**Kick-off: dual-station soldering machine with 3D vision**

Makers of high-speed cable assemblies still solder twinax conductors to paddle cards by hand, and the joints vary with the operator. They want a floor-standing machine at which one person loads one station while the other is soldered. We plan to build 60 a year.

**The work**
- Cards are 16 x 24 x 1 mm with pre-tinned pads. Each takes four 0.5 mm conductors at 3 mm pitch.
- The insulation beside the joint must not melt back.
- Each conductor is held on its pad during soldering, with a measured force that can be set up to 40 N.
- The machine finds every conductor by 3D vision, lands within 0.1 mm across it, and corrects skew of up to 5 degrees either way.
- A joint takes 2 s at most, and changing stations 1 s.
- Each station carries 3 kg. We supply a fixture for one; customers build their own for the other.

**The place**
- Bay: 1.15 m wide, 0.95 m deep, 1.9 m high. Mass: 360 kg at most.
- Two people roll it into place, where it must then stand firm and level.
- Supply: 220 V, 50 Hz, 3 kW at most.
- Fumes go to the works' filtering extractor, whose hoses have a 42 mm bore.
- The hall is ESD-controlled, so all exposed metal is earthed. Wire clippings and solder must not reach the electrics.

**Safety**
- Hands go in and out all shift. Guarding follows ISO 13854 (crushing gaps), ISO 13855 (distance of safeguards from the danger) and ISO 13857 (reach through openings).
- A hand at one station must not stop work at the other.

**The shop**
We are an ordinary special-machine builder, with machining, sheet metal, welding, coating, assembly and wiring in house. Outside suppliers cover castings, mouldings, extrusions, turned and printed parts, plastics, springs, circuit boards, and motion and control equipment.

## Design

**Heat that stays in the joint**

The pads are already tinned, so the machine needs heat and pressure but no solder feed. An iron stays on the joint long enough to warm the insulation. A laser is quick, but needs a separate finger to hold the wire. I choose parallel-gap resistance soldering: a split molybdenum electrode presses on the conductor, and a pulse of under 20 ms heats its narrow neck. One tool then both holds and heats.

The neck has about 1 milliohm when hot and the leads about 2. An 800 W supply therefore drives √(800/0.003) = 516 A, and 516² x 0.001 x 0.02 = 5 J is released in the neck. A joint takes about 1 J.

The leads matter as much as the neck, so the pulse transformer hangs under the roof, 1.05 m of hose from the head. That pair of 25 mm² has 2 x 1.05 x 0.0175/25 = 1.5 milliohm. With the transformer in the cabinet the pair, led up a cheek and under the roof, would be about 3 m long, and the neck's share of the power would fall from a third to under a fifth.

**One head, two tables**

The head could travel in both directions over fixed nests. The whole bridge, some 26 kg, would then move with it. Instead the bridge stands still, the head moves across (X) and down (Z), and each station is a table that moves front to back (Y). A table with its load is about 5 kg, and one can stay at the front for loading while the other works.

The stations are 374 mm apart, and the laser profiler sits 113 mm left of the tip. Both must reach both tables: 374 + 113 = 487 mm. With 28 mm to spare at the left and 15 mm at the right, X travels 530 mm. Y travels 200 mm and Z 100 mm.

Standing the Y modules on the deck would raise tables and bridge by 64 mm. They hang in deck openings instead, and a folded pan under each keeps clippings out of the cabinet.

**Screw modules from one family**

X and both Y axes share one cross-section, 120 mm wide, with size-15 rails. Their bases use about 60 x (0.798 + 2 x 0.444) = 101 m of profile a year, enough for an extrusion die. The rail seats are then skimmed, since an extruded face is not true enough. Z is 80 mm wide, has size-9 rails and is milled from bar.

| Axis | Needs | Has |
|---|---|---|
| X | 8 kg at 5 m/s²: 40 N | 0.9 x 1.27 x 2π/0.016 = 449 N |
| Y | 5 kg at 5 m/s²: 25 N | 0.9 x 0.64 x 2π/0.010 = 362 N |
| Z | 44 N press, 2 kg | 0.9 x 0.32 x 2π/0.005 = 362 N |
| R | to turn the tip; the press has no lever about its axis | 3.5 N m |

Y's ball screws have 10 mm lead. At that lead X would reach only 500 mm/s, and the 470 mm from the left station to the start of the next scan would take 470/500 + 0.1 = 1.04 s, without the lift. X's screw therefore has 16 mm lead and runs at 800 mm/s.

The motors are chosen for quick stops. To stop X from 800 mm/s within 5 mm takes 0.8²/(2 x 0.005) = 64 m/s², or 8 x 64 = 512 N on the head. Screw, coupling and a rotor of 0.3 kg cm² come to about 0.66 kg cm² and ask another 0.000066 x 64 x (2π/0.016)² = 651 N. That makes 1163 N, and X peaks at 3 x 449 = 1347 N. Sensor and drive have 2 mm, or 2.5 ms, to answer before the buffers are reached; this stop is to be measured on the first machine. Z's motor has a brake, because the head could otherwise sink when power fails.

The press loads the X rails, 76 mm apart, with 44 x 169/76 = 98 N each. The tip also stands 96 mm to the side of the carriage's middle, which adds 44 x 96/60 = 70 N across the rails at each pair of guide blocks. Both are little for this size.

**A press that forgives height errors**

If Z pressed directly, a small height error would become a large force error. A spring of 3.9 N/mm stands between Z and the tip, so 0.1 mm changes the force by 0.4 N. At the end of Z's travel the spring is squeezed by 4.5 mm: about 18 N, plus the slide's weight. Turning the nut down by 6.4 mm raises this to about 44 N, which a load cell reads. If Z runs on to its buffers, the slide still has 2.5 mm of travel left, so over the work in our fixture Z's rated thrust does not reach the tip. A customer's fixture must hold the work no higher.

A 50:1 strain-wave gearhead turns the tip by 6 degrees each way. Its axis runs through the tip, so a correction does not shift it sideways.

**A bridge on a thick deck**

The beam is a 50 x 140 mm aluminium box with 10 mm walls, on two milled columns with gussets. At mid-span the press twists it with 44 x 234 = 10,300 N mm. With a torsion constant of 3.2 million mm⁴, the beam's share of the movement at the tip is about 0.004 mm.

Deck, bridge and Y modules are set up together on 25.4 mm tooling plate, which rests on six pads of the welded frame. Peel shims take up the weld errors, so the frame needs no machining.

**Keeping hands out**

Each station has its own pair of light-curtain bars, with 14 mm resolution. A curtain stops its own table; it stops the head only if the head is not safely at the other station.

Carrying the beams down to the deck would fail, because a table at home reaches their plane. A fixed clear strip, 64 mm high, closes that slot. From its lip to the beam field is 16.3 mm, under the 20 allowed with the tip 161 mm behind. A table at its buffers still leaves 26 mm to the strip, over the 25 mm a finger needs.

Between each outer bar and the cheek lie 31 mm, where a slot may have 20. A steel strip 28 mm wide, welded to lintel and cheek, leaves 3 mm of it.

**Making sixty a year**

This volume pays for no moulds. The frame is sawn 50 x 50 x 3 mm tube, welded and powder-coated. Skins, console, doors and hood are laser-cut and folded, with wide holes where they bolt to other weldments. Most pieces of the moving axes are milled from 6061. Where two dowels locate a piece, they enter a hole and a slot, so that pin distance is not critical. The two fume boxes are printed in nylon. Motors, guides, screws, switchgear, curtains and cameras are bought.

**Cables, assembly and service**

Head cables run through an energy chain on a tray above the beam. The soldering pair hangs in its own free loop. Hood cables come down inside the hollow cheeks. Paint and greased slides are no sure earth for the drawer, so a lead hangs slack under it, from its back to the front panel.

Frame, feet and electrics come first, then console and doors. The deck is lowered on complete with its bridge. X module, head and chain follow, then canopy, curtains, hand guard and hood. Clippings could fall through the gap of up to 1 mm round the deck, so a bead of silicone fills it before the hand guard goes on. For the same reason flame-retardant putty packs the cable ways in deck, pans and cheeks once the cables are in. Neither bead nor putty is in the model yet. The electrode comes off with two screws from the front, and the rear doors open onto drives and fume hoses.

**Check against the brief**

Two changes to the guarding, named under ISO 13857 and ISO 13855, are not yet in the model that follows, and hold up its release. So do the earth leads, putty and silicone bead that it lacks.

| Target | Verdict |
|---|---|
| Bay 1.15 x 0.95 x 1.9 m | Met with drawer and doors shut: 1.00 x 0.81 x 1.70 m, with screw heads, inlet and fume stubs |
| 360 kg | About 320 kg, estimated; to be weighed |
| 3 kW at 220 V | Met at rated loads: 12.3 A, 2.7 kW |
| Card and conductors | Met: the nest's recess is 16.2 x 24.2 mm, and the comb's four 1.4 mm slots lie 3 mm apart |
| Force to 40 N | Met: 44 N |
| Skew of 5 degrees | Met: 6 degrees |
| Within 0.1 mm | To be tested |
| Insulation intact | To be tested |
| 2 s a joint | To be tested; lifting and lowering by 25 mm takes about 0.3 s with the ramps. Scan and way back to the tip take 24/50 + 130/800 + 0.16 = 0.8 s a card, or 0.2 s for each of its four joints |
| 1 s between stations | Met: from left to right the head runs 470 mm to the start of the next scan, 470/800 + 0.16 = 0.75 s, about 0.9 s with the lift. From right to left it runs 277 mm at most, about 0.7 s with the lift |
| 3 kg a station | Met: 3 x 9.81 + 44 = 73 N with the press, on four size-15 guide blocks that each bear several thousand |
| Rolling, standing firm | Met: four castors for 150 kg each, and four feet that lift them clear |
| Extractor hoses | Met: two 42 mm stubs |
| All exposed metal earthed | Met at frame, console, drawer, canopy, hood, doors and deck, which have a lead each; the bridge relies on its screws and the head on the earth wires of its motors, to be tested. Not shown at the tables and the tip's yoke and slide, on greased guides or bearings, and at the painted chain tray, chain arm, hose plate and catch pans: each must get a lead too, which the model lacks |
| Clippings and solder | Met at the table openings, which pans close. Open at the cable ways and the gap round the deck until putty and silicone bead are added to the model |
| One side loaded while the other solders | To be tested; the curtain logic provides for it |
| ISO 13854 | Met at the hand guard: 26 mm |
| ISO 13857 | Met beside the outer bars: 3 mm. Missed between the stations: an arm at one can reach the head at work 374 mm away. A fixed partition must part the tables, and a guard for the opening above it, where the head crosses, has to be worked out. The partition's height depends on that guard, and the two may cost the station change no more than the 0.1 s it has left |
| ISO 13855 | Missed in part: the tip is 161 mm behind the beams, but the tables at home and the hose plate (92 mm) are inside the 100 mm minimum. Curtains and hand guard must move forward by at least 100 mm, or more if the measured stopping time asks for it; lintel, steel strips and hood must follow, the guard's foot must turn inward to stay on the deck, and mouse and wrist-strap point need another place. Beyond 100 mm, deck and cheeks must grow forward too |

The two guarding faults, the missing earth leads and the open ways for clippings must be put right before sale. The profiler reaches only 15 mm past the middle of the right station, of which our card's scan takes 12 mm. The soldering hose stays open: at the right end of X it bends to an estimated 66 to 75 mm radius, tighter than three diameters, or 84 mm. Its length or its upper fitting must change until the bend is no tighter than that, and then its life needs a test.

design.py (build123d, millimetres) builds the pieces and their assembly, and ends with product, the parts list, where each made piece names the folder of its shop programs. Part 1 of 5:

FILE: design.py
"""Dual-station 3D-vision parallel-gap soldering cell: one head on X, Z and R over two Y tables."""

import math
from collections import defaultdict
from types import SimpleNamespace as Sizes

from build123d import *


def pair(half, middle=0):
    return (middle - half, middle + half)


def grid(firsts, seconds):
    return [(a, b) for a in firsts for b in seconds]


def square(pitch, middle=(0, 0)):
    return grid(pair(pitch / 2, middle[0]), pair(pitch / 2, middle[1]))


def polar(radius, degrees, middle=(0, 0)):
    return (middle[0] + radius * math.cos(math.radians(degrees)), middle[1] + radius * math.sin(math.radians(degrees)))


def bolt_circle(d, middle=(0, 0), angle=45):
    return [polar(d / 2, a, middle) for a in (angle, 180 - angle, 180 + angle, -angle)]


def oblong(firsts, seconds, radius=0):
    (a, b), (c, d) = sorted(firsts), sorted(seconds)
    return [(a, c, radius), (b, c, radius), (b, d, radius), (a, d, radius)]


def symmetric(half):
    """A whole outline from its right half."""
    return [*half, *[(-p[0], *p[1:]) for p in reversed(half)]]


def span(ends):
    return max(ends) - min(ends)


def middle(ends):
    return sum(ends) / 2


# ---------------------------------------------------------------- sizes

# Threads, holes and sheet
PITCH = {3: 0.5, 4: 0.7, 5: 0.8, 6: 1, 8: 1.25, 12: 1.75, 16: 2}
TAP_DRILL = {3: 2.5, 4: 3.3, 5: 4.2, 6: 5, 8: 6.8, 12: 10.2, 16: 14}
CLEAR = {3: 3.4, 4: 4.5, 5: 5.5, 6: 6.6, 8: 9}
WIDE = {5: 7.5, 6: 9, 8: 10}  # holes that take up the errors of a weldment
COUNTERBORE = {3: 6.2, 4: 7.8, 5: 9.5, 6: 11, 8: 15}
CAP_HEAD = {3: (5.5, 2.5), 4: (7, 3), 5: (8.5, 4), 6: (10, 5), 8: (13, 6)}  # ISO 4762: head, key
BUTTON_HEAD = {3: (5.7, 2), 4: (7.6, 2.5), 5: (9.5, 3), 6: (10.5, 4)}  # ISO 7380: head, key
FLANGE_HEAD = {5: 11.8, 6: 13.6}  # ISO 7380-2
SHOULDER_D, SHOULDER_THREAD = 6, (5, 6)
LEAD_IN, DOWEL_PRESS = 0.5, 0.02
DOWEL_FLOAT = 0.5  # the second dowel of a pair has so much room each way along its slot
SKIN, BEND, RELIEF = 1.52, 1.5, 0.6  # 16 gauge
PLATE, PLATE_BEND = 3.04, 3.2  # 11 gauge
EDGE_BREAK = 0.3  # laser-cut metal is deburred on both faces before it is folded, welded or coated; its edges are drawn square
CLINCH_HOLE, CLINCH_BODY = {4: 5.4, 5: 6.4}, {4: 7.9, 5: 8.7}
BUTTON_HOLE, BUTTON_DEEP = 22.3, 34  # IEC 60947-5-1

# Envelope
HALF_WIDTH, INNER = 500, 470
NOSE, FRONT, BACK, HEIGHT = -400, -325, 400, 1680
SEAM_Z, DECK_TOP, DECK_T = 680, 710, 25.4
DECK_UNDER = DECK_TOP - DECK_T

# Base frame
TUBE, TUBE_WALL, TUBE_R = 50, 3, 4
POST, POST_WALL, POST_R = 40, 2, 3
PAD_T, PAD, DECK_SHIM_T = 10, 35, 1
FOOT_PLATE_Z, FOOT_PLATE_T = 92, 16
FRAME_Z = (FOOT_PLATE_Z + FOOT_PLATE_T, DECK_UNDER - DECK_SHIM_T - PAD_T)
LEG_X, LEG_Y = INNER - TUBE / 2, (FRONT + SKIN + TUBE / 2, BACK - SKIN - TUBE / 2)
RAIL_Z = (FRAME_Z[0] + TUBE / 2, FRAME_Z[1] - TUBE / 2)
LOW_RAIL_Y, STILE_Y, PLATE_RAIL_Z = -195, 151, (215, 598)
DECK_BOLTS = grid(pair(LEG_X), (-105, 110, 320))
FLOOR_T, FLOOR_X, FLOOR_Y = 2.66, pair(419), (-285, 385)
FLOOR_Z = FRAME_Z[0] + TUBE + FLOOR_T
EARTH_STUD, DECK_EARTH, EARTH_LUG, STUD_COLLAR, LOCK_WASHER_T = (-300, 300), (-60, 300), (24, 1), 2, 0.7

# Feet and castors; on its plate the foot is the origin, and the castor lies toward the middle
FOOT_X, FOOT_Y, FOOT_D = 440, (LEG_Y[0] - 2, LEG_Y[1] - 12), 76
FOOT_PLATE = ((-122, 28), (-20, 50))
CASTOR_AT, CASTOR_STEM, CASTOR_TRAIL, WHEEL_D = (-92, 16), (12, 15), 22, 63.5  # the nearest stock castor that can swivel under the skirt
CASTOR_SWIVELS = (-30, 0, 0, 0)

# Lower skins
SKIRT_Z, SKIRT_TAB_X, SKIRT_TAB_Z = 74, 312, 62
CHEEK_FACE = 55
LOWER_CHEEK = [(-330, SKIRT_TAB_Z), (BACK, SKIRT_TAB_Z), (BACK, SEAM_Z), (FRONT, SEAM_Z), (-364, 600), (-388, 88)]
RISER = ((7, 25), (-215, -85))  # cable way through the cheeks: depth from the outer face, y
ISOLATOR_AT, ISOLATOR_HOLES = (345, 425), 48
VENT_AT = (336, 250)
CABINET_FAN_AT, INLET_AT = (270, 500), (402, 260)
FAN, FAN_T, FAN_HOLES, GUARD_T = 120, 25, 105, 1.6

# Doors; a door's origin is the middle of its hinged edge
DOOR_GAP, DOOR_DEPTH, DOOR_PIVOT, LUG_T = 2.5, 22, (13, 13), 6.35
FRONT_DOOR = Sizes(wide=489, high=372, lock=(438, 38), stud=(78, 150), jamb=INNER - TUBE, at=Pos(-394, FRONT, 310))
REAR_DOOR = Sizes(wide=760, high=432, lock=(709, 0), stud=(78, 22), jamb=INNER - TUBE, at=Pos(380, BACK, 394) * Rot(0, 0, 180))
UPPER_DOOR = Sizes(**{**vars(REAR_DOOR), "jamb": INNER - POST, "at": Pos(0, 0, 740) * REAR_DOOR.at})
DOOR_SWING, DOOR_PAD_T, DOOR_STOP_Y = 100, 3, DOOR_DEPTH + 2
LOCK_DROP, LOCK_SCREWS, LOCK_TURNED = 36, (13, -85), 70
CAM_Y, CAM_T, CAM_REACH, SPINDLE = DOOR_STOP_Y + SKIN + 0.1, 4.76, 52, 8
CAM_HALF, CAM_RAMP = 12, (7, 2)
DOOR_SCREWS = [(439, 150), (439, 176)]  # they blank the holes for a door switch
DOOR_SLOTS = grid([103], range(-45, 56, 20))

# Console and drawer
CONSOLE_HALF, CONSOLE_UNDER, CONSOLE_R = INNER - 0.5, 545, 15
CONSOLE = [(FRONT - SKIN, DECK_TOP), (FRONT - SKIN, 677), (NOSE, 616), (NOSE, CONSOLE_UNDER)]
CONSOLE_SLOPE = math.degrees(math.atan2(CONSOLE[1][1] - CONSOLE[2][1], CONSOLE[1][0] - CONSOLE[2][0]))
CONSOLE_FACE = Pos(0, *map(middle, zip(CONSOLE[1], CONSOLE[2]))) * Rot(CONSOLE_SLOPE, 0, 0)
START_X, STOP_X, STRIP, ACRYLIC = 260, 365, (904, 72), 3
CONSOLE_BUTTONS = grid((*pair(STOP_X), *pair(START_X)), [0])
BRACKET_X, BRACKET_WIDE, BRACKET_Z = 329, 202, (519, 626)
BRACKET_SCREWS, BRACKET_LOW, BRACKET_HIGH = pair(38), 529, 612
CONSOLE_WAY_Z = 585
DRAWER_HALF, DRAWER_Z, DRAWER_PULL = 221.5, (545, 605), 180
DRAWER_EARTH = (150, 525), (150, 582)  # the ends of its earth lead, on the front panel and on the tray's back
TRAY_HALF, TRAY_LONG, TRAY_Z = 205, 270, (552, 594)
SLIDE_T, SLIDE_Y, SLIDE_Z, SLIDE_HIGH = 12.7, (-380, -130), 576, 27
SLIDE_OUTER_SCREWS, SLIDE_INNER_SCREWS, SLIDE_HANGER_T = (-290, -162), (-352, -192), 6.35

# Canopy and hood
UPPER_CHEEK = [(FRONT, SEAM_Z + 1), (BACK, SEAM_Z + 1), (BACK, 1630), (-105, 1630), (-295, 1405)]
LINER_OPENING = ((-65, 345), (730, 1330))
WINDOW = ((-25, 305), (760, 1290))
WINDOW_T, WINDOW_SCREWS, WINDOW_WASHER = 5, grid((-40, 320), range(785, 1266, 160)), (4.3, 12, 1)
LINER_WAY = ((-180, -85), (1230, 1380))
SILL_T, SILL_Y, POST_TOP = 6, (-60, BACK - SKIN), 1580
SILL_SCREWS = (-30, 270)
LINTEL_Y, LINTEL_Z = (-205, -130), (1099, 1105)
CENTRE_POST, CENTRE_POST_Y = 30, -185
POST_FOOT_SCREWS = grid(pair(25), [0])
CURTAIN, CURTAIN_CAP, CURTAIN_X, CURTAIN_Y = 28, 8, (-425, -30, 30, 425), -186
CURTAIN_Z, CURTAIN_LONG = 769, 325  # all four bars stand level, from the hand guard to the lintel, so that each beam faces its receiver
CURTAIN_SCREWS, CURTAIN_POST = (45, 255), 25
CURTAIN_STRIP = INNER - CURTAIN_X[-1] - CURTAIN / 2 - 3  # it leaves 3 of the slot between outer bar and cheek (ISO 13857)
HAND_GUARD_T, HAND_GUARD_HIGH, HAND_GUARD_PLAY, HAND_GUARD_NOTCH = 5, 64, 2, 12  # under the beams it leaves no slot over 20 (ISO 13857)
HAND_GUARD_TOE, HAND_GUARD_BACK = -260, -220  # its back keeps a finger's room from the tables at their buffers (ISO 13854)
HAND_GUARD_BRIDGE, HAND_GUARD_FEET_X = 184, 385  # it bridges each Y module, and its feet end short of the deck's corners
HAND_GUARD_PINS, HAND_GUARD_SCREWS = (symmetric(grid(xs, [-243])) for xs in ([40], (70, 297, 367)))
HOOD_FRONT, SHIM_T = -243, 0.91
HOOD_HALF = INNER - SHIM_T
HOOD = [(BACK, 1631), (BACK, HEIGHT), (-180, HEIGHT), (HOOD_FRONT, 1605), (HOOD_FRONT, 1166), (-215, LINTEL_Z[1]), (-187, LINTEL_Z[1])]
HOOD_SIDE_INNER = [(-187, 1465), (-80, 1590), (BACK - 2, 1590), (BACK - 2, 1631)]
HOOD_SCREWS = [(-208, 1200), (-208, 1430), (0, 1607), (290, 1607)]
FASCIA_Z, FASCIA_HALF = (1170, 1594), 467
MONITOR, MONITOR_Z, MONITOR_Y, VESA = (434, 242), 1418, (-249, -207), 100  # VESA MIS-D 100
HOOD_BUTTONS = [(122 * k, 1223) for k in range(-2, 3)]
LAMP_Y, LAMP_OUT, LAMP_SCREWS = -138, 22, pair(260)
HOSE_HANGER_AT, HANGER, HANGER_EYE = (-35, -74), (190, 80, 100), 40
HOSE_LOOP_R, HOSE_LOOP_TURN = 365, 115  # the soldering hose's free loop in the hood, which is its slack for X and Z
TRANSFORMER, TRANSFORMER_X, TRANSFORMER_SCREWS = (90, 70, 80), -125, grid(pair(32), pair(22))
TRANSFORMER_AT = Pos(HOSE_HANGER_AT[0] + TRANSFORMER_X, HOSE_HANGER_AT[1], HEIGHT - SKIN - HANGER[2])
WALL_RIB = (pair(115), (756, 774))

# Fume extraction
FUME_X, FUME_Z, FUME_DEEP, FUME_WALL = 181, 785, 80, 3
FUME_Y = BACK - SKIN - FUME_DEEP
HOSE_D, HOSE_CUFF, HOSE_BORE, HOSE_Y, HOSE_RIB, HOSE_BEND, SPIGOT = 51, 46, 42, 342, 13, 110, 24
HOSE_TOP, OUTLET_Z, OUTLET_WALL = HEIGHT - 14, (-40, SPIGOT), 1.5
LEFT_HOSE = [(-FUME_X - FAN / 2 - 1, FUME_Z), (-387, FUME_Z), (-387, HOSE_TOP)]
RIGHT_HOSE = [(FUME_X, FUME_Z + FAN / 2 + 1), (FUME_X, 985), (-142, 985), (-310, 1260), (-310, HOSE_TOP)]

# Screw modules: x along the screw from the idle end, y across
# Bearings are bore, outside, width and inner ring; the drive ends step down from journal and lock nut's thread to the coupling's seat (EK10 and EK06 ends)
LARGE = Sizes(
    wide=120, floor=8, wall=4.5, wall_top=56, trough=61, ledge=34, ledge_t=9, axis=39, end_t=12, extruded=True,
    rail_y=38, rail=(15, 12.5), rail_sunk=5.3, rail_pitch=60, rail_screw=(4, 14), shoulder=1.5,  # size-15 low profile rail
    block=(40, 34, 24), block_clear=4.5, blocks=pair(30), block_holes=grid([0], pair(13)), block_screw=(4, 10), block_thread=6, sunk=5,
    carriage=100, under=58, top=68, ear=45, ear_top=78, ear_screws=grid((-20, 40), pair(52.5)), ear_dowels=grid([20], pair(52.5)), ear_m=5,
    cover=88, cover_z=71, cover_t=3, cover_screws=pair(21),
    thrust=(10, 26, 8, 14.5), idle=(8, 22, 7, 12.5), idle_seat=9.5, cap_holes=25, spacer=4, nut=(16, 8), nut_pitch=1, coupling_seat=8,
    housing=40, housing_top=56, housing_long=20, toe=(30, 10), housing_rows=(-44, -8),
    drive_gap=55, coupling=(30, 28), plate_t=12, flange=60, pilot=50, circle=70, shaft=(14, 30), motor_screw=(4, 16), flange_t=7,
    m=4, foot_screws=pair(14), plate_screws=pair(17), plate_dowels=pair(8), foot_screw=16, dowel=12,
    end_screws=[*grid(pair(50), [29.5]), *grid(pair(32.5), [5.5])], end_dowels=grid(pair(38), [29.5]), end_screw=14,
    lug=32, lug_under=19, lug_screws=grid((18, 27), pair(15)), lug_screw=12,
    overtravel=8, buffer=(12, 30), buffer_stud=(5, 10), buffers=grid(pair(34), [64]), bumper=(29, 36, 10), mount_m=6, mount_y=pair(20))
SMALL = Sizes(
    wide=80, floor=7, wall=3.5, wall_top=42, trough=41, ledge=34, ledge_t=7, axis=28, end_t=10, extruded=False,
    rail_y=26, rail=(9, 6.5), rail_sunk=3.5, rail_pitch=20, rail_screw=(3, 8), shoulder=1,  # size-9 miniature rail
    block=(40, 20, 10), block_clear=2, blocks=[0], block_holes=grid(pair(8), pair(7.5)), block_screw=(3, 8), block_thread=3, sunk=3,
    carriage=60, under=44, top=52.5, ear=29, ear_top=59, ear_screws=grid(pair(22), pair(34.5)), ear_dowels=grid([0], pair(34.5)), ear_m=4,
    cover=56, cover_z=54, cover_t=1.9, cover_screws=pair(18),
    thrust=(6, 17, 6, 9.5), idle=(6, 17, 6, 9.5), idle_seat=8, cap_holes=20, spacer=4, nut=(12, 5), nut_pitch=0.75, coupling_seat=4.5,
    housing=30, housing_top=42, housing_long=30, toe=None, housing_rows=(-25, -6),
    drive_gap=45, coupling=(20, 22), plate_t=12, flange=40, pilot=30, circle=46, shaft=(8, 25), motor_screw=(3, 12), flange_t=5,
    m=3, foot_screws=pair(7), plate_screws=pair(5), plate_dowels=pair(11.5), foot_screw=12, dowel=10,
    end_screws=[*grid(pair(33), [30.5]), *grid(pair(14), [4])], end_dowels=grid(pair(30), [18]), end_screw=12,
    lug=26, lug_under=12, lug_screws=grid((6, 16), pair(11.5)), lug_screw=10,
    overtravel=5, buffer=(8, 15), buffer_stud=(4, 8), buffers=grid(pair(25), [48.5]), bumper=(20, 28, 6), mount_m=4, mount_y=pair(13))
NUT_16 = Sizes(screw=16, lead=16, d=28, long=37, flange=(48, 40, 10), circle=38, angle=45, m=5, bolt=18)  # DIN 69051 form B
NUT_12 = Sizes(screw=12, lead=10, d=24, long=30, flange=(40, 30, 10), circle=32, angle=60, m=4, bolt=16)
NUT_10 = Sizes(screw=10, lead=5, d=19, long=26, flange=(36, 23, 6), circle=28, angle=60, m=3, bolt=12)
X_AXIS = Sizes(size=LARGE, nut=NUT_16, long=798, carriage=303, travel=(-215, 315), motor=693, motor_long=100,
               rail=(24, 681), rail_holes=range(63, 664, 60), mounts=(128, 488), dowels=(339, 459), edge_screws=grid((28, 51, 225, 573, 747, 770), pair(50.5)),
               at=Location(Plane((-399, 184, 918), (1, 0, 0), (0, -1, 0))))
Y_AXIS = Sizes(size=LARGE, nut=NUT_12, long=444, carriage=88, travel=(0, 200), motor=363, motor_long=80,
               rail=(18, 351), rail_holes=range(28, 329, 60), mounts=(), dowels=(), edge_screws=(),
               at=Pos(0, -224, 646) * Rot(0, 0, 90))  # at home, carriage and table end at the curtain's plane, 38 from the end plate (ISO 13854: 25 for a finger)
Z_AXIS = Sizes(size=SMALL, nut=NUT_10, long=355, carriage=150, travel=(-100, 0), motor=232, motor_long=122,
               rail=(14, 190), rail_holes=(20, 40, 60, 80, 100, 120, 180), mounts=(25, 100), dowels=(12, 140), edge_screws=(),
               at=Location(Plane((0, 94, 875), (0, 0, 1), (0, -1, 0))))
TRIP = 1  # the limit sensors trip so far beyond the working travel; from full speed the drive stops within 5 (Z: 2.5), short of the buffers
HOME_OFFSET, SCREW_EFFICIENCY, CAP_NIP = 30, 0.9, 0.2
SENSOR_HOLES, SENSOR_DROP, FLAG_HOLES, FLAG_OUT, FLAG = pair(9.5), 13, pair(14.5), 6, 14
STATION_X, Y_EAR, Y_EAR_SCREWS = 187, 82, pair(72)
TABLE = (174, 120, 12.7)
TABLE_SETBACK = (TABLE[1] - LARGE.carriage) / 2
TABLE_SCREWS, TABLE_DOWELS = ([(v, u - TABLE_SETBACK) for u, v in spots] for spots in (LARGE.ear_screws, LARGE.ear_dowels))
DATUM_PIN = (6, 16)  # they stand half out of the deck; the Y modules and the gantry are pushed against them, and the hand guard drops over two
PAN_X, PAN_Y, PAN_UNDER, PAN_LIP = (-18, 462), (-66, 100), -6, 18  # in the Y module's coordinates
PAN_SCREWS, PAN_WAY = grid((20, 222, 424), (PAN_Y[0] - 11, PAN_Y[1] + 11)), (80, 16)

# Gantry
BEAM_Y, BEAM_Z, BEAM_WALL, BEAM_HALF = (184, 234), (842, 982), 10, 410
COLUMN_X, COLUMN, COLUMN_TOP = 289, (50, 60), 950
COLUMN_SCREWS, COLUMN_DOWEL_Z = grid(pair(14), (868, 932)), 900
COLUMN_BOLTS = (14, 46)
GUSSET, GUSSET_SCREWS, GUSSET_BOLT = (16, 72, 105), [(30, 45), (30, 88)], 60
TRAY_Y, SHELF_Z, TRAY_HALF_X, TRAY_T = 178, 1021, 403, 2.28
TRAY_SCREWS = grid((-370, -120, 120, 370), [963])
TRAY_WAYS = [(0, 997), (355, 997)]
CHAIN_Y, CHAIN_START, CHAIN_PITCH, CHAIN_HIGH, CHAIN_WIDE, CHAIN_FOOT = 206, 170, 28, 24, 40, 1.5
CHAIN_STEP, CHAIN_CURVE, CHAIN_LOWER, CHAIN_LINKS, CHAIN_STILL = 36, 5, 16, 26, 10
CHAIN_END_SCREWS, CHAIN_PLAY = grid([24], pair(8)), 1

# Head
HEAD_Y = (94, 106)
HEAD_PLATE = [(-146, 851), (40, 851), (40, 1042), (-88, 1042), (-88, 985, 8), (-146, 985)]
SENSOR_BRACKET_X, SENSOR_BRACKET_Z = (-88, -78), (950, 1042)
SENSOR_BRACKET_SCREWS = grid([middle(SENSOR_BRACKET_X)], (1000, 1030))
PROFILER_X, PROFILER_Y, PROFILER_Z = (-169, -88), (0, 46), (879, 896, 1010)
LASER_X, SCAN = -113, 12
PROFILER_SCREWS, PROFILER_PLUG = [(11, 962), (35, 962), (23, 998)], (-127, 23, PROFILER_Z[2])
AMPLIFIER_Y, AMPLIFIER_Z, AMPLIFIER_SCREWS = (4, 34), (968, 1040), [(12, 978), (12, 1028)]
AMPLIFIER_PLUGS = [(6, 12), (19, 27)]
CHAIN_ARM_X, CHAIN_ARM_SCREWS = (-100, -36), grid((-68, -48), [1022])
TIP_Y, TIP_Z, R_SWING = -25, 865, 6
R_SHELF_Z, R_BACK_T, R_TOP = (977, 987), 10, 1055
GEAR_PILOT, GEAR_FLANGE, GEAR_CIRCLE, GEAR_HIGH, GEAR_FLANGE_T = 40, 60, 70, 52, 8
OUTPUT_D, OUTPUT_CIRCLE, OUTPUT_PILOT = 30, 22, 1
R_RATIO, R_MOTOR_LONG, R_PIN_AT = 50, 70, (0, -25)
R_MOTOR_AT = Location(Plane((0, 0, R_SHELF_Z[1] + GEAR_HIGH), (0, 0, 1), (0, -1, 0)))
HOSE_CLAMP_AT, HOSE_CLAMP_SCREWS, HOSE_PLATE_T = (-74, 994), [(30, 1014), (30, 1036)], 4.76
FITTING_THREAD, FITTING_LONG = 25, 14  # M25x1.5, EN 60423
YOKE_Z, YOKE_HALF, YOKE_BACK = (912, 967, 976), 21, (26, 34)
FORCE_RAIL_Z, FORCE_RAIL_HOLES, FORCE_BLOCK_Z, FORCE_TRAVEL = (912, 962), (917, 957), 935, 11  # on the work, Z meets its buffers with 2.5 of this left
FORCE_BLOCK_LONG, FORCE_BLOCK_SPOTS, FORCE_PIN = 29, grid(pair(5), pair(7.5)), (15.5, 946)
FORCE_BLOCK_HOLES = [(x, FORCE_BLOCK_Z + up) for up, x in FORCE_BLOCK_SPOTS]
TIP_SLIDE_Z, SLIDE_BACK, SPOT_FACE = (906, 924, 952), (10, 16), 0.5
LOAD_CELL, SPRING, SPRING_FREE, SPRING_WIRE, SPRING_COILS, SPRING_SEAT = (13, 9), (10, 33), 34, 1.2, 8, 12  # 3.9 N/mm; the knurled nut sets up to 44 N on the work, and the slide meets its stop before the coils close
CLAMP_X, CLAMP_Z = (0.8, 21), (883, 903)
CLAMP_SCREWS, INSULATOR_SCREWS, LEAD_BOLT = [(6, 898), (15, 898)], grid(pair(10), [913]), (5, 889)
ELECTRODE_T, ELECTRODE_GAP, ELECTRODE_HALF, ELECTRODE_HIGH, ELECTRODE_SCREW = 1.2, 0.3, 11, 30, (6, 889)
TIP_NECK, TIP_GROOVE, TIP_BRIDGE = (1.2, 2.5), (0.8, 0.2), 0.45
SENSE_LUG = (8, 0.5)

# Fixture, about the middle of the table's top
FIXTURE, FIXTURE_TUNNEL = (72, 84, 23), (46, 11)
FIXTURE_SCREWS, FIXTURE_DOWELS = grid(pair(29.5), pair(33)), [(-29.5, 0), (29.5, 8)]  # it fits one way round only
NEST, NEST_SCREWS = (46, 72, 8), grid(pair(17), pair(29))
CARD, CARD_Y, CARD_SUNK = (16, 24, 1), 12, 0.5
BAR_T, BAR_Y, BAR_HINGE, BAR_X, BAR_EYE, BAR_UNDER, BAR_PIN = 9.53, pair(17), (30, 38), (-74, 12), 5, 35, 10
BAR_OPEN = round(math.degrees(math.acos((NEST[0] / 2 - BAR_HINGE[0]) / math.hypot(BAR_X[1], BAR_EYE)) - math.atan2(BAR_EYE, BAR_X[1])), 1)  # its tail meets the nest
MAGNET, MAGNETS, BAR_PAD, BAR_PADS = (8, 5), grid([-BAR_HINGE[0]], BAR_Y), (12, 8), {"Cable": 3, "Card": 4}
COMB_T, COMB_WIDE, COMB_SUNK, COMB_Y, COMB_SCREWS = 5, 8, 3, -6, pair(17)
CONDUCTORS, CONDUCTOR_D, CABLE_T = (-4.5, -1.5, 1.5, 4.5), 0.5, 2

# Tip camera, and what lies on the deck
CAMERA_POST_X, CAMERA_POST, CAMERA_Z, LENS = 338, (26, 44, 73), 763, 30
CAMERA_POST_SCREWS = grid([0], pair(13))
CAMERA_WAY_D, DECK_WAY_D, LINTEL_WAY_D, TRAY_WAY_D, CONSOLE_WAY_D = 18, 44, 10, 22, 30
CAMERA_WAY, DECK_WAYS = (395, 45), [(0, 262), (42, 290)]
MOUSE_AT, EARTH_POINT_AT, STRAP_LEAD_AT = (418, -270), (-430, -260), (-458, -306)

# Cabinet electrics
COMPUTER_AT, COMPUTER = (-270, -90), (190, 320, 300)
SUPPLY_AT, SUPPLY = (-20, -90), (170, 320, 270)
BACKPLATE_Y, BACKPLATE_T, BACKPLATE_HALF, BACKPLATE_Z = STILE_Y + TUBE / 2 + PAD_T, 6.35, 365, (190, 612)
BACKPLATE_SCREWS = grid(pair(348), PLATE_RAIL_Z)
PANEL_Y = BACKPLATE_Y + BACKPLATE_T
DRIVE_X, DRIVE_Z, DRIVE = [-290 + 60 * k for k in range(5)], 482, (42, 135, 150)
DRIVE_SCREWS, DRIVE_PLUGS = grid([0], pair(81)), (-50, -15, 20, 55)
DIN_Z, DIN_X, DIN_SCREWS = 280, (-230, 330), (-220, 60, 320)
DIN_PLACES = {"Mains terminals": [285], "Breaker": [225], "Contactor": [165, 110], "Safety controller": [15], "Power supply": [-65], "Control terminals": [-160]}
DUCT_Z, DUCT_HALF, DUCT_SCREWS = 368, 330, pair(280)
EARTH_BAR_AT, EARTH_BAR, EARTH_BAR_SCREWS, EARTH_WAYS = (-290, 270), (108, 9, 12), grid(pair(48), [0]), range(-36, 37, 8)
FILTER_AT, FILTER_SCREWS = (260, 490), grid([0], pair(52))
BOARD_AT, BOARD, BOARD_HOLES, STANDOFF = (90, 490), (110, 80, 1.6), grid(pair(50), pair(35)), 10
BOARD_PLUGS = {"supply": (-41, -27), "x": (-25, -28), "y1": (-11, -28), "y2": (3, -28), "z": (17, -28), "brake": (36, -27), "card": (-8, 28), "release": (36, 28)}
CABLE_BEND, FLOOR_RUN, FLOOR_LANE, HIGH_RUN, RISER_X = 3.3, 174, 110, 515, HALF_WIDTH - middle(RISER[0])
DIN_SIZES = {"Mains terminals": (45, 50, 60), "Breaker": (36, 76, 86), "Contactor": (45, 90, 78), "Safety controller": (45, 115, 100),
             "Power supply": (62, 118, 124), "Control terminals": (105, 60, 80)}

# ---------------------------------------------------------------- features

WAYS = {"+x": (1, 0, 0), "-x": (-1, 0, 0), "+y": (0, 1, 0), "-y": (0, -1, 0), "+z": (0, 0, 1), "-z": (0, 0, -1)}
UP, DOWN = (Align.CENTER, Align.CENTER, Align.MIN), (Align.CENTER, Align.CENTER, Align.MAX)
CUT = Mode.SUBTRACT


def point(axis, level, spot):
    """The point at that level along the axis; spot holds the other two coordinates, in x, y, z order."""
    k = "xyz".index(axis)
    return Vector(*spot[:k], level, *spot[k:2])


def on(face, level, spots=((0, 0),)):
    """Places on a face that looks along "+x", "-z" and so on; each has its z pointing out of the face."""
    across = (0, 1, 0) if face[1] == "x" else (1, 0, 0)
    return [Location(Plane(point(face[1], level, spot), across, WAYS[face])) for spot in spots]


def block(xs, ys, zs, mode=Mode.ADD):
    with Locations((min(xs), min(ys), min(zs))):
        Box(span(xs), span(ys), span(zs), align=Align.MIN, mode=mode)


def bosses(places, d, height):
    with Locations(*places):
        Cylinder(d / 2, height, align=UP)


def holes(places, d, depth):
    with Locations(*places):
        Cylinder(d / 2, depth, align=DOWN, mode=CUT)


def drilled(places, d, depth):
    """Blind holes that end in the drill's point."""
    holes(places, d, depth)
    with Locations(*[place * Pos(0, 0, -depth) for place in places]):
        Cone(0, d / 2, 0.3 * d, align=DOWN, mode=CUT)


def tapped(places, m, depth):
    """Blind threads, drilled three pitches deeper."""
    holes(places, m, depth)
    drilled(places, TAP_DRILL[m], depth + 3 * PITCH[m])


def reamed(places, d, depth, press=DOWEL_PRESS, deeper=1.5):
    """Blind dowel holes, reamed under size so that an m6 pin is a press fit."""
    holes(places, d - press, depth)
    drilled(places, d - 0.2, depth + deeper)


def hole_and_slot(places, d, depth, blind=False):
    """Seats for a pair of dowels, both H7 across: the hole locates, and the slot, which points at it, only keeps the piece from turning."""
    if blind:
        reamed(places[:1], d, depth, press=0)
    else:
        holes(places[:1], d, depth)
    hole, slot = (Plane(place) for place in places)
    with BuildSketch(Plane(slot.origin, slot.origin - hole.origin, slot.z_dir), mode=Mode.PRIVATE) as outline:
        SlotOverall(d + 2 * DOWEL_FLOAT, d)
    extrude(outline.sketch, -depth, mode=CUT)


def counterbored(places, m, depth, sunk):
    holes(places, CLEAR[m], depth)
    holes(places, COUNTERBORE[m], sunk)


def lead_in(places, d, size=LEAD_IN):
    with Locations(*places):
        Cone(d / 2, d / 2 + size, size, align=DOWN, mode=CUT)


def seat(places, d, depth):
    """A bore that locates a bearing, nut or pilot, with its lead-in."""
    holes(places, d, depth)
    lead_in(places, d)


def outline_face(corners, radii):
    face = Face(Wire.make_polygon(corners))
    for corner, radius in zip(corners, radii):
        if radius:
            face = face.fillet_2d(radius, [face.vertices().sort_by_distance(corner)[0]])
    return face


def slab(axis, levels, outline, mode=Mode.ADD):
    """An outline extruded along the axis between two levels; a corner's third number is its radius."""
    face = outline_face([point(axis, min(levels), p) for p in outline], [p[2] if len(p) > 2 else 0 for p in outline])
    extrude(face, span(levels), dir=WAYS["+" + axis], mode=mode)


def turned(profile, place=Location(), mode=Mode.ADD):
    """A profile of (radius, height) revolved about the place's z; a corner's third number is its radius."""
    face = outline_face([Vector(p[0], 0, p[1]) for p in profile], [p[2] if len(p) > 2 else 0 for p in profile])
    revolve(place * face, Axis.Z.located(place), mode=mode)


def hexagon(flats):
    return [polar(flats / math.sqrt(3), 60 * k) for k in range(6)]


def turn_at(a, b, c):
    """The angle by which a path turns left at b, in radians."""
    first, second = math.atan2(b[1] - a[1], b[0] - a[0]), math.atan2(c[1] - b[1], c[0] - b[0])
    return (second - first + math.pi) % math.tau - math.pi


def beside(path, by):
    """The path that runs parallel, so far to the left."""
    out = []
    for k, p in enumerate(path):
        a, b = (path[k - 1], p) if k else (p, path[1])
        half = turn_at(a, p, path[k + 1]) / 2 if 0 < k < len(path) - 1 else 0
        way = math.atan2(b[1] - a[1], b[0] - a[0]) + half + math.pi / 2
        out.append((p[0] + by * math.cos(way) / math.cos(half), p[1] + by * math.sin(way) / math.cos(half)))
    return out


def folded(path, t=SKIN, r=BEND):
    """The section of a folded sheet: one face follows the path, and the metal lies to its left."""
    turns = [0, *(turn_at(*path[k:k + 3]) for k in range(len(path) - 2)), 0]
    near = [(*p, turn and r + t * (turn > 0)) for p, turn in zip(path, turns)]
    far = [(*p, turn and r + t * (turn < 0)) for p, turn in zip(beside(path, t), turns)]
    return near + far[::-1]


def pan(axis, outline, depths, lips=None):
    """A sheet on an anticlockwise outline, each edge folded toward +axis to its depth and perhaps outward to a lip, with relieved corners."""
    ring = [outline[-1], *outline, *outline[:2]]
    floor, rise = beside(ring, BEND + SKIN)[1:-1], Vector(WAYS["+" + axis])
    slab(axis, (0, SKIN), floor[:-1])
    for k, depth in enumerate(depths):
        start, end = point(axis, 0, floor[k]), point(axis, 0, floor[k + 1])
        along = (end - start).normalized()
        out = point(axis, 0, beside(floor[k:k + 2], -1)[0]) - start
        wall = BEND + SKIN
        rim = [(wall, depth - SKIN), (wall + lips[k], depth - SKIN)] if lips and lips[k] else [(wall, depth)]
        section = folded([(-1, 0), (wall, 0), *rim])
        corners = [start + along * RELIEF + out * u + rise * v for u, v, _ in section]
        extrude(outline_face(corners, [p[2] for p in section]), (end - start).length - 2 * RELIEF, dir=along)


def tube(axis, ends, wide=TUBE, high=TUBE, wall=TUBE_WALL, radius=TUBE_R):
    slab(axis, ends, oblong(pair(wide / 2), pair(high / 2), radius))
    slab(axis, ends, oblong(pair(wide / 2 - wall), pair(high / 2 - wall), max(radius - wall, 0)), CUT)


def shifted(spots, by):
    return [(a + by[0], b + by[1]) for a, b in spots]


def other_hand(piece):
    with BuildPart() as part:
        add(piece)
        mirror(about=Plane.YZ, mode=Mode.REPLACE)
    return part.part


# ---------------------------------------------------------------- base frame

def make_leg():
    with BuildPart() as part:
        tube("z", (0, span(FRAME_Z)))
    return part.part


def make_side_rail():
    with BuildPart() as part:
        tube("y", pair((span(LEG_Y) - TUBE) / 2))
        holes(on("-z", -TUBE / 2), 6.5, TUBE_WALL)  # vent
    return part.part


def make_cross_rail():
    with BuildPart() as part:
        tube("x", pair(LEG_X - TUBE / 2))
        holes(on("-z", -TUBE / 2), 6.5, TUBE_WALL)  # vent
    return part.part


def make_stile():
    with BuildPart() as part:
        tube("z", pair((span(RAIL_Z) - TUBE) / 2))
        holes(on("-y", -TUBE / 2), 6.5, TUBE_WALL)  # vent
    return part.part


def make_frame_pad():
    with BuildPart() as part:
        slab("z", (0, PAD_T), oblong(pair(PAD / 2), pair(PAD / 2)))
        holes(on("+z", PAD_T), 8, PAD_T)
    return part.part


def make_foot_plate():
    with BuildPart() as part:
        slab("z", pair(FOOT_PLATE_T / 2), oblong(*FOOT_PLATE))
        holes(on("+z", FOOT_PLATE_T / 2), 16, FOOT_PLATE_T)
        holes(on("+z", FOOT_PLATE_T / 2, [CASTOR_AT]), CASTOR_STEM[0], FOOT_PLATE_T)
    return part.part


def case_feet(size):
    """The holes in the floor flanges of the computer and of the soldering supply."""
    return grid(pair(size[0] / 2 + 13), pair(size[1] / 2 - 90))


def make_floor():
    """Its front steps down under the door and runs on to the front panel, so that the cabinet is shut below."""
    with BuildPart() as part:
        slab("x", FLOOR_X, folded([(FLOOR_Y[1], 0), (FLOOR_Y[0], 0), (FLOOR_Y[0], -TUBE), (FRONT + SKIN + 0.5, -TUBE)], FLOOR_T, PLATE_BEND))
        holes(on("+z", 0, shifted(case_feet(COMPUTER), COMPUTER_AT) + shifted(case_feet(SUPPLY), SUPPLY_AT)), CLINCH_HOLE[5], FLOOR_T)
    return part.part


def make_slide_hanger():
    with BuildPart() as part:
        top, under = RAIL_Z[1] - TUBE / 2, SLIDE_Z - 20
        slab("x", pair(SLIDE_HANGER_T / 2), [(FRONT + SKIN, under), (SLIDE_Y[1], under, 3), (SLIDE_Y[1], SLIDE_Z + 20, 3), (FRONT + TUBE, top), (FRONT + SKIN, top)])
        holes(on("+x", SLIDE_HANGER_T / 2, grid(SLIDE_OUTER_SCREWS, [SLIDE_Z])), CLEAR[4], SLIDE_HANGER_T)
    return part.part


# ---------------------------------------------------------------- lower skins and doors

def door_opening(door):
    a, b = ((door.at * Pos(x, 0, z)).position for x, z in ((-DOOR_GAP, -door.high / 2 - DOOR_GAP), (door.wide + DOOR_GAP, door.high / 2 + DOOR_GAP)))
    return oblong((a.X, b.X), (a.Z, b.Z), 2)


def panel_outline(top):
    return symmetric([(SKIRT_TAB_X - 4, SKIRT_Z, 2), (SKIRT_TAB_X, SKIRT_TAB_Z, 2), (INNER, SKIRT_TAB_Z), (INNER, top)])


def vent_pattern():
    """The six-armed snowflake of slots."""
    strokes = [((12, 0), (30, 0), 3.2), ((30, 0), (41, 14), 3.4), ((42, 0), (46, 6), 3), ((46, 6), (46.5, 0), 3), ((43, 0), (46, 2), 3),
               ((16, 6), (27, 6), 2), ((27, 6), (36, 17.5), 2), ((22, 10.5), (25.5, 10.5), 1.8), ((25.5, 10.5), (28.5, 14.5), 1.8)]
    with BuildSketch() as arm:
        for a, b, wide in strokes:
            SlotCenterPoint(tuple(map(middle, zip(a, b))), b, wide)
        mirror(about=Plane.XZ)
    with BuildSketch() as flake:
        Circle(7.5)
        Circle(4, mode=CUT)
        Rectangle(2.5, 16, mode=CUT)
        with PolarLocations(0, 6, start_angle=90):
            add(arm.sketch)
    return flake.sketch


def make_front_panel():
    with BuildPart() as part:
        slab("y", (0, SKIN), panel_outline(FRAME_Z[1] - TUBE_R))
        slab("y", (0, SKIN), door_opening(FRONT_DOOR), CUT)
        slab("y", (0, SKIN), oblong(pair(TRAY_HALF + SLIDE_T + 1), (TRAY_Z[0] - 4, TRAY_Z[1] + 8), 2), CUT)  # for the drawer
        holes(on("-y", 0, [(x + a, BRACKET_LOW) for x, a in grid(pair(BRACKET_X), BRACKET_SCREWS)]), CLINCH_HOLE[5], SKIN)
        holes(on("-y", 0, [(x + a, BRACKET_HIGH) for x, a in grid(pair(BRACKET_X), BRACKET_SCREWS)]), CLEAR[6], SKIN)
        holes(on("-y", 0, grid(pair(BRACKET_X), [CONSOLE_WAY_Z])), CONSOLE_WAY_D, SKIN)
        holes(on("-y", 0, square(ISOLATOR_HOLES, ISOLATOR_AT)), CLEAR[4], SKIN)
        holes(on("-y", 0, [ISOLATOR_AT]), 13, SKIN)
        extrude(on("-y", 0, [VENT_AT])[0] * vent_pattern(), SKIN, dir=WAYS["+y"], mode=CUT)
    return part.part


def make_rear_panel():
    with BuildPart() as part:
        slab("y", (-SKIN, 0), panel_outline(SEAM_Z))
        slab("y", (-SKIN, 0), door_opening(REAR_DOOR), CUT)
        holes(on("+y", 0, [INLET_AT]), 20.3, SKIN)  # M20 panel socket
    return part.part


def cheek_front_at(z):
    (y0, z0), (y1, z1) = LOWER_CHEEK[5], LOWER_CHEEK[4]
    return y0 + (y1 - y0) * (z - z0) / (z1 - z0)


def lower_cheek():
    rim = HALF_WIDTH - INNER
    pan("x", LOWER_CHEEK, (rim, rim, rim, rim, CHEEK_FACE, CHEEK_FACE))
    block((rim, CHEEK_FACE), (NOSE, FRONT), (CONSOLE_UNDER - 1, SEAM_Z), CUT)  # room for the console
    slab("z", (SEAM_Z - SKIN, SEAM_Z), oblong(*RISER, 5), CUT)


def air_slots(middle_y, middle_z):
    """A round field of slots, as wide as a 120 mm fan's mouth"""
    for k in range(-5, 6):
        half = round(math.sqrt(54 ** 2 - (9 * k) ** 2))
        slab("x", (0, SKIN), oblong(pair(half, middle_y), pair(2.5, middle_z + 9 * k), 2), CUT)


def make_lower_cheek_left():
    with BuildPart() as part:
        lower_cheek()
        air_slots(*CABINET_FAN_AT)
        holes(on("-x", 0, square(FAN_HOLES, CABINET_FAN_AT)), CLEAR[4], SKIN)
    return part.part


def make_lower_cheek_right():
    with BuildPart() as part:
        lower_cheek()
        air_slots(280, DRIVE_Z)
    return other_hand(part.part)


def make_cheek_filler():
    with BuildPart() as part:
        top = CONSOLE_UNDER - 1
        edge = beside([(cheek_front_at(top), top), LOWER_CHEEK[5], LOWER_CHEEK[0]], SKIN)
        slab("x", pair(SKIN / 2), [*edge, (FRONT, edge[-1][1]), (FRONT, edge[0][1])])
    return part.part


def door_leaf(door):
    pan("y", [p[:2] for p in oblong((0, door.wide), pair(door.high / 2))], [DOOR_DEPTH] * 4)
    holes(on("+z", door.high / 2, [DOOR_PIVOT]), SHOULDER_D + 0.4, door.high)


def make_front_door():
    with BuildPart() as part:
        door_leaf(FRONT_DOOR)
        x, z = FRONT_DOOR.lock
        slab("y", (0, SKIN), oblong(pair(12.5, x), pair(44, z - LOCK_DROP), 1), CUT)
        holes(on("-y", 0, [(x, z + a) for a in LOCK_SCREWS] + DOOR_SCREWS), CLEAR[3], SKIN)
    return part.part


def make_rear_door():
    with BuildPart() as part:
        door_leaf(REAR_DOOR)
        holes(on("-y", 0, [REAR_DOOR.lock]), BUTTON_HOLE, SKIN)
        for x, z in DOOR_SLOTS:
            slab("y", (0, SKIN), oblong(pair(1.5, x), pair(4, z), 1), CUT)
    return part.part


def door_lug(door):  # reaches across to the frame, which takes the door's weight
    with BuildPart() as part:
        root, jamb = SKIN - DOOR_PIVOT[1], abs(door.at.position.X) - DOOR_PIVOT[0] - door.jamb
        slab("z", (0, LUG_T), [(jamb, root), (12, root), (12, 9, 5), (jamb, 9)])
        holes(on("+z", LUG_T), SHOULDER_THREAD[0], LUG_T)
    return part.part


def make_front_door_lug():
    return door_lug(FRONT_DOOR)


def make_rear_door_lug():
    return door_lug(REAR_DOOR)


def make_upper_door_lug():
    return door_lug(UPPER_DOOR)


def make_door_stop():  # the door shuts on the pad on its lip, and the cam turns in behind it
    with BuildPart() as part:
        slab("z", pair(60), folded([(-14, DOOR_STOP_Y), (5, DOOR_STOP_Y), (5, SKIN), (24, SKIN)]))
    return part.part


def make_door_cam():  # its ramps ride up on the stop and draw the door in against the pad
    with BuildPart() as part:
        wide, drop = CAM_RAMP
        slab("z", (0, CAM_T), oblong((-CAM_HALF, CAM_REACH), pair(CAM_HALF), 8))
        slab("x", (-CAM_HALF, CAM_REACH), symmetric([(CAM_HALF, 0), (CAM_HALF, CAM_T - drop), (CAM_HALF - wide, CAM_T)]), Mode.INTERSECT)
        slab("z", (0, CAM_T), oblong(pair(SPINDLE / 2 + 0.1), pair(SPINDLE / 2 + 0.1)), CUT)
    return part.part


# ---------------------------------------------------------------- console and drawer

def make_console_top():
    with BuildPart() as part:
        slab("x", pair(CONSOLE_HALF), folded(CONSOLE))
        slab("y", (NOSE, FRONT), symmetric([(CONSOLE_HALF, CONSOLE_UNDER, CONSOLE_R + SKIN), (CONSOLE_HALF, DECK_TOP)]), Mode.INTERSECT)
        slab("y", (NOSE, NOSE + SKIN), oblong(pair(DRAWER_HALF + 1.5), (CONSOLE_UNDER - 5, DRAWER_Z[1] + 1.5), 2), CUT)
        holes([CONSOLE_FACE * place for place in on("+z", 0, CONSOLE_BUTTONS)], BUTTON_HOLE, 2 * SKIN)
    return part.part


def make_console_end_right():
    with BuildPart() as part:
        section = folded([(DRAWER_HALF + 2, CONSOLE_UNDER), (CONSOLE_HALF, CONSOLE_UNDER), (CONSOLE_HALF, DECK_TOP)], r=CONSOLE_R)
        slab("y", (NOSE + SKIN, FRONT - PLATE), section)
        slab("x", (0, INNER), [*beside(CONSOLE, SKIN)[:3], (NOSE + SKIN, DECK_TOP)], CUT)
    return part.part


def make_console_end_left():
    return other_hand(make_console_end_right())


def make_console_bracket():
    with BuildPart() as part:
        slab("y", (-PLATE, 0), oblong(pair(BRACKET_WIDE / 2), BRACKET_Z, 12))
        holes(on("+y", 0, grid(BRACKET_SCREWS, [BRACKET_LOW])), CLEAR[6], PLATE)
        holes(on("+y", 0, grid(BRACKET_SCREWS, [BRACKET_HIGH])), CLINCH_HOLE[5], PLATE)
        holes(on("+y", 0, [(0, CONSOLE_WAY_Z)]), CONSOLE_WAY_D, PLATE)
    return part.part


def make_console_strip():
    with BuildPart() as part:
        slab("z", (0, ACRYLIC), oblong(pair(STRIP[0] / 2), pair(STRIP[1] / 2), 3))
        holes(on("+z", ACRYLIC, CONSOLE_BUTTONS), BUTTON_HOLE + 1.2, ACRYLIC)  # room to grow when warm
    return part.part

def make_drawer_tray():
    with BuildPart() as part:
        pan("z", [p[:2] for p in oblong(pair(TRAY_HALF), (0, TRAY_LONG))], [span(TRAY_Z)] * 4)
        holes(on("+x", TRAY_HALF, [(y - NOSE - SKIN, SLIDE_Z - TRAY_Z[0]) for y in SLIDE_INNER_SCREWS]), CLEAR[4], 2 * TRAY_HALF)
    return part.part


def make_drawer_front():
    with BuildPart() as part:
        slab("x", pair(DRAWER_HALF), folded([(0, span(DRAWER_Z)), (0, 0), (14, 0)]))  # the lip below is the finger pull
    return part.part


# ---------------------------------------------------------------- deck

def y_module_at(side):
    return Pos(side * STATION_X, 0, 0) * Y_AXIS.at


def deck_spots(side, spots):
    """Spots on a Y module, as x and y in the machine."""
    return [tuple((y_module_at(side) * Pos(u, v)).position)[:2] for u, v in spots]


def y_opening(side):
    """The opening that a Y module hangs in, wider beside its sensors and its motor's plugs."""
    half, first, last = LARGE.wide / 2 + 2, -LARGE.end_t - 3, Y_AXIS.long + LARGE.end_t + 3
    own = [(first, -half), (last, -half), (last, half), (Y_AXIS.long - 8, half), (Y_AXIS.long - 8, half + 34), (Y_AXIS.motor, half + 34),
           (Y_AXIS.motor, half + 15), (60, half + 15), (60, half), (first, half)]
    return [(*spot, 7) for spot in deck_spots(side, own)]


def y_ear_spots(side, across=Y_EAR_SCREWS):
    return deck_spots(side, grid((-LARGE.end_t / 2, Y_AXIS.long + LARGE.end_t / 2), across))


GUSSET_XS = [x + a for x in pair(COLUMN_X) for a in pair((COLUMN[0] + GUSSET[0]) / 2)]
COLUMN_SPOTS = grid(pair(COLUMN_X), [BEAM_Y[1] + y for y in COLUMN_BOLTS])
GUSSET_SPOTS = grid(GUSSET_XS, [BEAM_Y[1] + GUSSET_BOLT])
SILL_SPOTS = grid(pair(INNER - POST / 2 - 4), SILL_SCREWS)
POST_FOOT_SPOTS = shifted(POST_FOOT_SCREWS, (0, CENTRE_POST_Y))
CAMERA_POST_SPOTS = shifted(CAMERA_POST_SCREWS, (CAMERA_POST_X, TIP_Y))
DATUM_SPOTS = [*(spot for side in (-1, 1) for spot in y_ear_spots(side, [side * (Y_EAR + DATUM_PIN[0] / 2)])),
               *grid(pair(COLUMN_X), [BEAM_Y[1] + COLUMN[1] + DATUM_PIN[0] / 2]), (GUSSET_XS[0] - (GUSSET[0] + DATUM_PIN[0]) / 2, BEAM_Y[1] + COLUMN[1] / 2),
               *HAND_GUARD_PINS]
DECK_BOLT_SUNK = 9.4


def make_deck():
    with BuildPart() as part:
        slab("z", (-DECK_T, 0), oblong(pair(INNER - 1), (FRONT + 0.5, BACK - SKIN - 1), 3))
        for side in (-1, 1):
            slab("z", (-DECK_T, 0), y_opening(side), CUT)
            tapped(on("+z", 0, y_ear_spots(side)), 5, 13)
            tapped(on("-z", -DECK_T, deck_spots(side, PAN_SCREWS)), 4, 9)
        reamed(on("+z", 0, DATUM_SPOTS), DATUM_PIN[0], DATUM_PIN[1] / 2 + 0.5)
        holes(on("+z", 0, DECK_BOLTS), WIDE[8], DECK_T)
        holes(on("+z", 0, DECK_BOLTS), COUNTERBORE[8], DECK_BOLT_SUNK)
        tapped(on("-z", -DECK_T, [DECK_EARTH]), 6, 13)
        holes(on("+z", 0, COLUMN_SPOTS + GUSSET_SPOTS), CLEAR[8], DECK_T)
        holes(on("+z", 0, CAMERA_POST_SPOTS), CLEAR[5], DECK_T)
        tapped(on("+z", 0, SILL_SPOTS), 6, 13)
        tapped(on("+z", 0, POST_FOOT_SPOTS + HAND_GUARD_SCREWS), 5, 13)
        holes(on("+z", 0, DECK_WAYS), DECK_WAY_D, DECK_T)
        holes(on("+z", 0, [CAMERA_WAY]), CAMERA_WAY_D, DECK_T)
    return part.part


def make_catch_pan():
    """Screwed under the deck round each Y module, with its corners sealed: it shuts the cabinet off from clippings and solder"""
    with BuildPart() as part:
        deep = DECK_UNDER - Y_AXIS.at.position.Z - PAN_UNDER
        pan("z", [p[:2] for p in oblong(PAN_X, PAN_Y)], [deep, deep - 0.3] * 2, lips=[PAN_LIP, 0] * 2)
        holes(on("+z", deep, PAN_SCREWS), CLEAR[5], SKIN)
        holes(on("+x", PAN_X[1], shifted([PAN_WAY], (0, -PAN_UNDER))), TRAY_WAY_D, SKIN)
    return part.part


# ---------------------------------------------------------------- canopy and hood

def make_upper_cheek_left():
    with BuildPart() as part:
        pan("x", UPPER_CHEEK, [HALF_WIDTH - INNER - SKIN] * len(UPPER_CHEEK))
        slab("x", (0, SKIN), oblong(*WINDOW, 12), CUT)
        holes(on("-x", 0, WINDOW_SCREWS), CLEAR[4], SKIN)
        slab("z", (SEAM_Z, SEAM_Z + 1 + SKIN), oblong(*RISER, 5), CUT)
    return part.part


def make_upper_cheek_right():
    return other_hand(make_upper_cheek_left())


def make_cheek_liner():
    with BuildPart() as part:
        slab("x", pair(SKIN / 2), [(*p, 2) for p in UPPER_CHEEK])
        slab("x", pair(SKIN / 2), oblong(*LINER_OPENING, 6), CUT)
        slab("x", pair(SKIN / 2), oblong(*LINER_WAY, 12), CUT)
        holes(on("+x", SKIN / 2, HOOD_SCREWS), CLINCH_HOLE[5], SKIN)
        holes(on("+x", SKIN / 2, [(-165, 922)]), 4.5, SKIN)  # vent
    return part.part


def make_window():  # a polycarbonate guard; wide washers and self-locking nuts hold it without crushing it
    with BuildPart() as part:
        (y0, y1), (z0, z1) = WINDOW
        slab("x", pair(WINDOW_T / 2), oblong((y0 - 28, y1 + 28), (z0 - 15, z1 + 15), 6))
        holes(on("+x", WINDOW_T / 2, WINDOW_SCREWS), CLEAR[5], WINDOW_T)
    return part.part


FUME_SCREWS = [spot for x in pair(FUME_X) for spot in square(FAN_HOLES, (x, FUME_Z))]


def make_rear_wall():
    with BuildPart() as part:
        slab("y", (-SKIN, 0), oblong(pair(INNER), (SEAM_Z + 1, UPPER_CHEEK[2][1])))
        slab("y", (-SKIN, 0), door_opening(UPPER_DOOR), CUT)
        holes(on("+y", 0, FUME_SCREWS), CLEAR[4], SKIN)
    return part.part


def make_wall_rib():  # stiffens the rear wall between the fans
    with BuildPart() as part:
        slab("y", (-PLATE, 0), oblong(*WALL_RIB, 2))
    return part.part


def make_sill():
    with BuildPart() as part:
        block(pair(POST / 2), SILL_Y, pair(SILL_T / 2))
        holes(on("+z", SILL_T / 2, grid([SILL_SPOTS[-1][0] - INNER + POST / 2], SILL_SCREWS)), WIDE[6], SILL_T)
    return part.part


def make_rear_post():
    with BuildPart() as part:
        tube("z", (0, POST_TOP - DECK_TOP - SILL_T), POST, POST, POST_WALL, POST_R)
    return part.part


def make_top_tie():
    with BuildPart() as part:
        tube("x", pair(INNER - POST), CENTRE_POST, CENTRE_POST, POST_WALL, POST_R)
        holes(on("-z", -CENTRE_POST / 2), 6.5, POST_WALL)  # vent
    return part.part


LINTEL_WAYS = [(x, CURTAIN_Y + 6.5) for x in CURTAIN_X]


def make_lintel():
    with BuildPart() as part:
        block(pair(INNER), LINTEL_Y, (0, span(LINTEL_Z)))
        holes(on("-z", 0, grid(LAMP_SCREWS, [LAMP_Y])), 4, span(LINTEL_Z))
        holes(on("-z", 0, LINTEL_WAYS), LINTEL_WAY_D, span(LINTEL_Z))  # for the curtains' leads
    return part.part


def make_centre_post():
    with BuildPart() as part:
        tube("z", (0, LINTEL_Z[0] - DECK_TOP - PLATE), CENTRE_POST, CENTRE_POST, POST_WALL, POST_R)
        holes(on("+y", CENTRE_POST / 2, [(0, 40)]), 4.5, 2)  # vent
    return part.part


def make_post_foot():
    with BuildPart() as part:
        slab("z", (0, PLATE), oblong(pair(34), pair(20), 3))
        holes(on("+z", PLATE, POST_FOOT_SCREWS), WIDE[5], PLATE)
    return part.part


def make_curtain_post():
    """Welded under the lintel behind its bar"""
    with BuildPart() as part:
        heights = [CURTAIN_Z + up - LINTEL_Z[0] for up in CURTAIN_SCREWS]
        tube("z", (heights[0] - 15, 0), CURTAIN_POST, CURTAIN_POST, POST_WALL, POST_R)
        holes(on("-y", -CURTAIN_POST / 2, grid([0], heights)), CLEAR[5], POST_WALL)  # wide, to aim the bar
        holes(on("+y", CURTAIN_POST / 2, grid([0], heights)), 10, POST_WALL)  # for screw and key
    return part.part


def make_curtain_strip():
    """Welded under the lintel, between an outer bar and the cheek"""
    with BuildPart() as part:
        block(pair(CURTAIN_STRIP / 2), (0, PLATE), (CURTAIN_Z - LINTEL_Z[0], 0))
    return part.part


def make_hand_guard():
    """A clear strip that shuts the slot between deck and beams; its lip reaches back to the bars, and the work's cable runs out over it"""
    with BuildPart() as part:
        t, half, lip = HAND_GUARD_T, INNER - HAND_GUARD_PLAY, CURTAIN_Y - CURTAIN / 2 - HAND_GUARD_PLAY
        toe, back, under = HAND_GUARD_TOE, HAND_GUARD_BACK, HAND_GUARD_HIGH - HAND_GUARD_T
        slab("x", pair(half), folded([(toe, 0), (back, 0), (back, under), (lip, under)], t, t))
        for side in (-1, 1):
            for xs in (pair(HAND_GUARD_BRIDGE / 2, side * STATION_X), (side * HAND_GUARD_FEET_X, side * HALF_WIDTH)):
                slab("y", (toe, back), oblong(xs, pair(HAND_GUARD_NOTCH), 2), CUT)
        fillet(part.edges().filter_by(Axis.Z).group_by(Axis.Y)[0], 5)
        holes(on("+z", t, HAND_GUARD_SCREWS), WIDE[5], t)  # room to grow when warm
        hole_and_slot(on("+z", t, HAND_GUARD_PINS), DATUM_PIN[0] + 0.3, t)  # left as cut, a slip fit
    return part.part


OUTLETS = [(hose[-1][0], HOSE_Y) for hose in (LEFT_HOSE, RIGHT_HOSE)]
MONITOR_OPENING = oblong(pair(MONITOR[0] / 2 + 1), pair(MONITOR[1] / 2 + 1, MONITOR_Z), 2)


def make_hood():
    with BuildPart() as part:
        slab("x", pair(HOOD_HALF - SKIN), folded(HOOD))
        slab("y", (HOOD_FRONT, HOOD_FRONT + SKIN), MONITOR_OPENING, CUT)
        holes(on("-y", HOOD_FRONT, HOOD_BUTTONS), BUTTON_HOLE, SKIN)
        holes(on("+z", HEIGHT, OUTLETS), HOSE_BORE + 0.2, SKIN)
    return part.part


def make_hood_side():
    with BuildPart() as part:
        slab("x", pair(SKIN / 2), [HOOD[0], *[(*p, BEND + SKIN) for p in HOOD[1:-1]], HOOD[-1], *HOOD_SIDE_INNER])
        holes(on("+x", SKIN / 2, HOOD_SCREWS), WIDE[5], SKIN)
    return part.part


def make_hood_shim():  # fills the gap that lets the hood drop between the cheeks
    with BuildPart() as part:
        slab("x", pair(SHIM_T / 2), oblong((-8, 34), pair(8), 3))
        holes(on("+x", SHIM_T / 2), WIDE[5], SHIM_T)
    return part.part


def make_fascia():
    with BuildPart() as part:
        slab("y", (-ACRYLIC, 0), oblong(pair(FASCIA_HALF), FASCIA_Z, 2))
        slab("y", (-ACRYLIC, 0), MONITOR_OPENING, CUT)
        holes(on("+y", 0, HOOD_BUTTONS), BUTTON_HOLE + 1.2, ACRYLIC)  # room to grow when warm
    return part.part


def make_monitor_bracket():
    with BuildPart() as part:
        deep, half = MONITOR_Y[1] - HOOD_FRONT - SKIN, MONITOR[1] / 2 + 8
        slab("x", pair(70), folded([(0, half + 24), (0, half), (deep, half), (deep, -half), (0, -half), (0, -half - 24)]))
        holes(on("-y", deep, square(VESA)), CLEAR[4], SKIN)
    return part.part


def make_fume_outlet():  # its stub above the roof takes the hose of the works' filtering extractor
    with BuildPart() as part:
        turned(oblong((HOSE_BORE / 2 - OUTLET_WALL, HOSE_BORE / 2), OUTLET_Z))
    return part.part
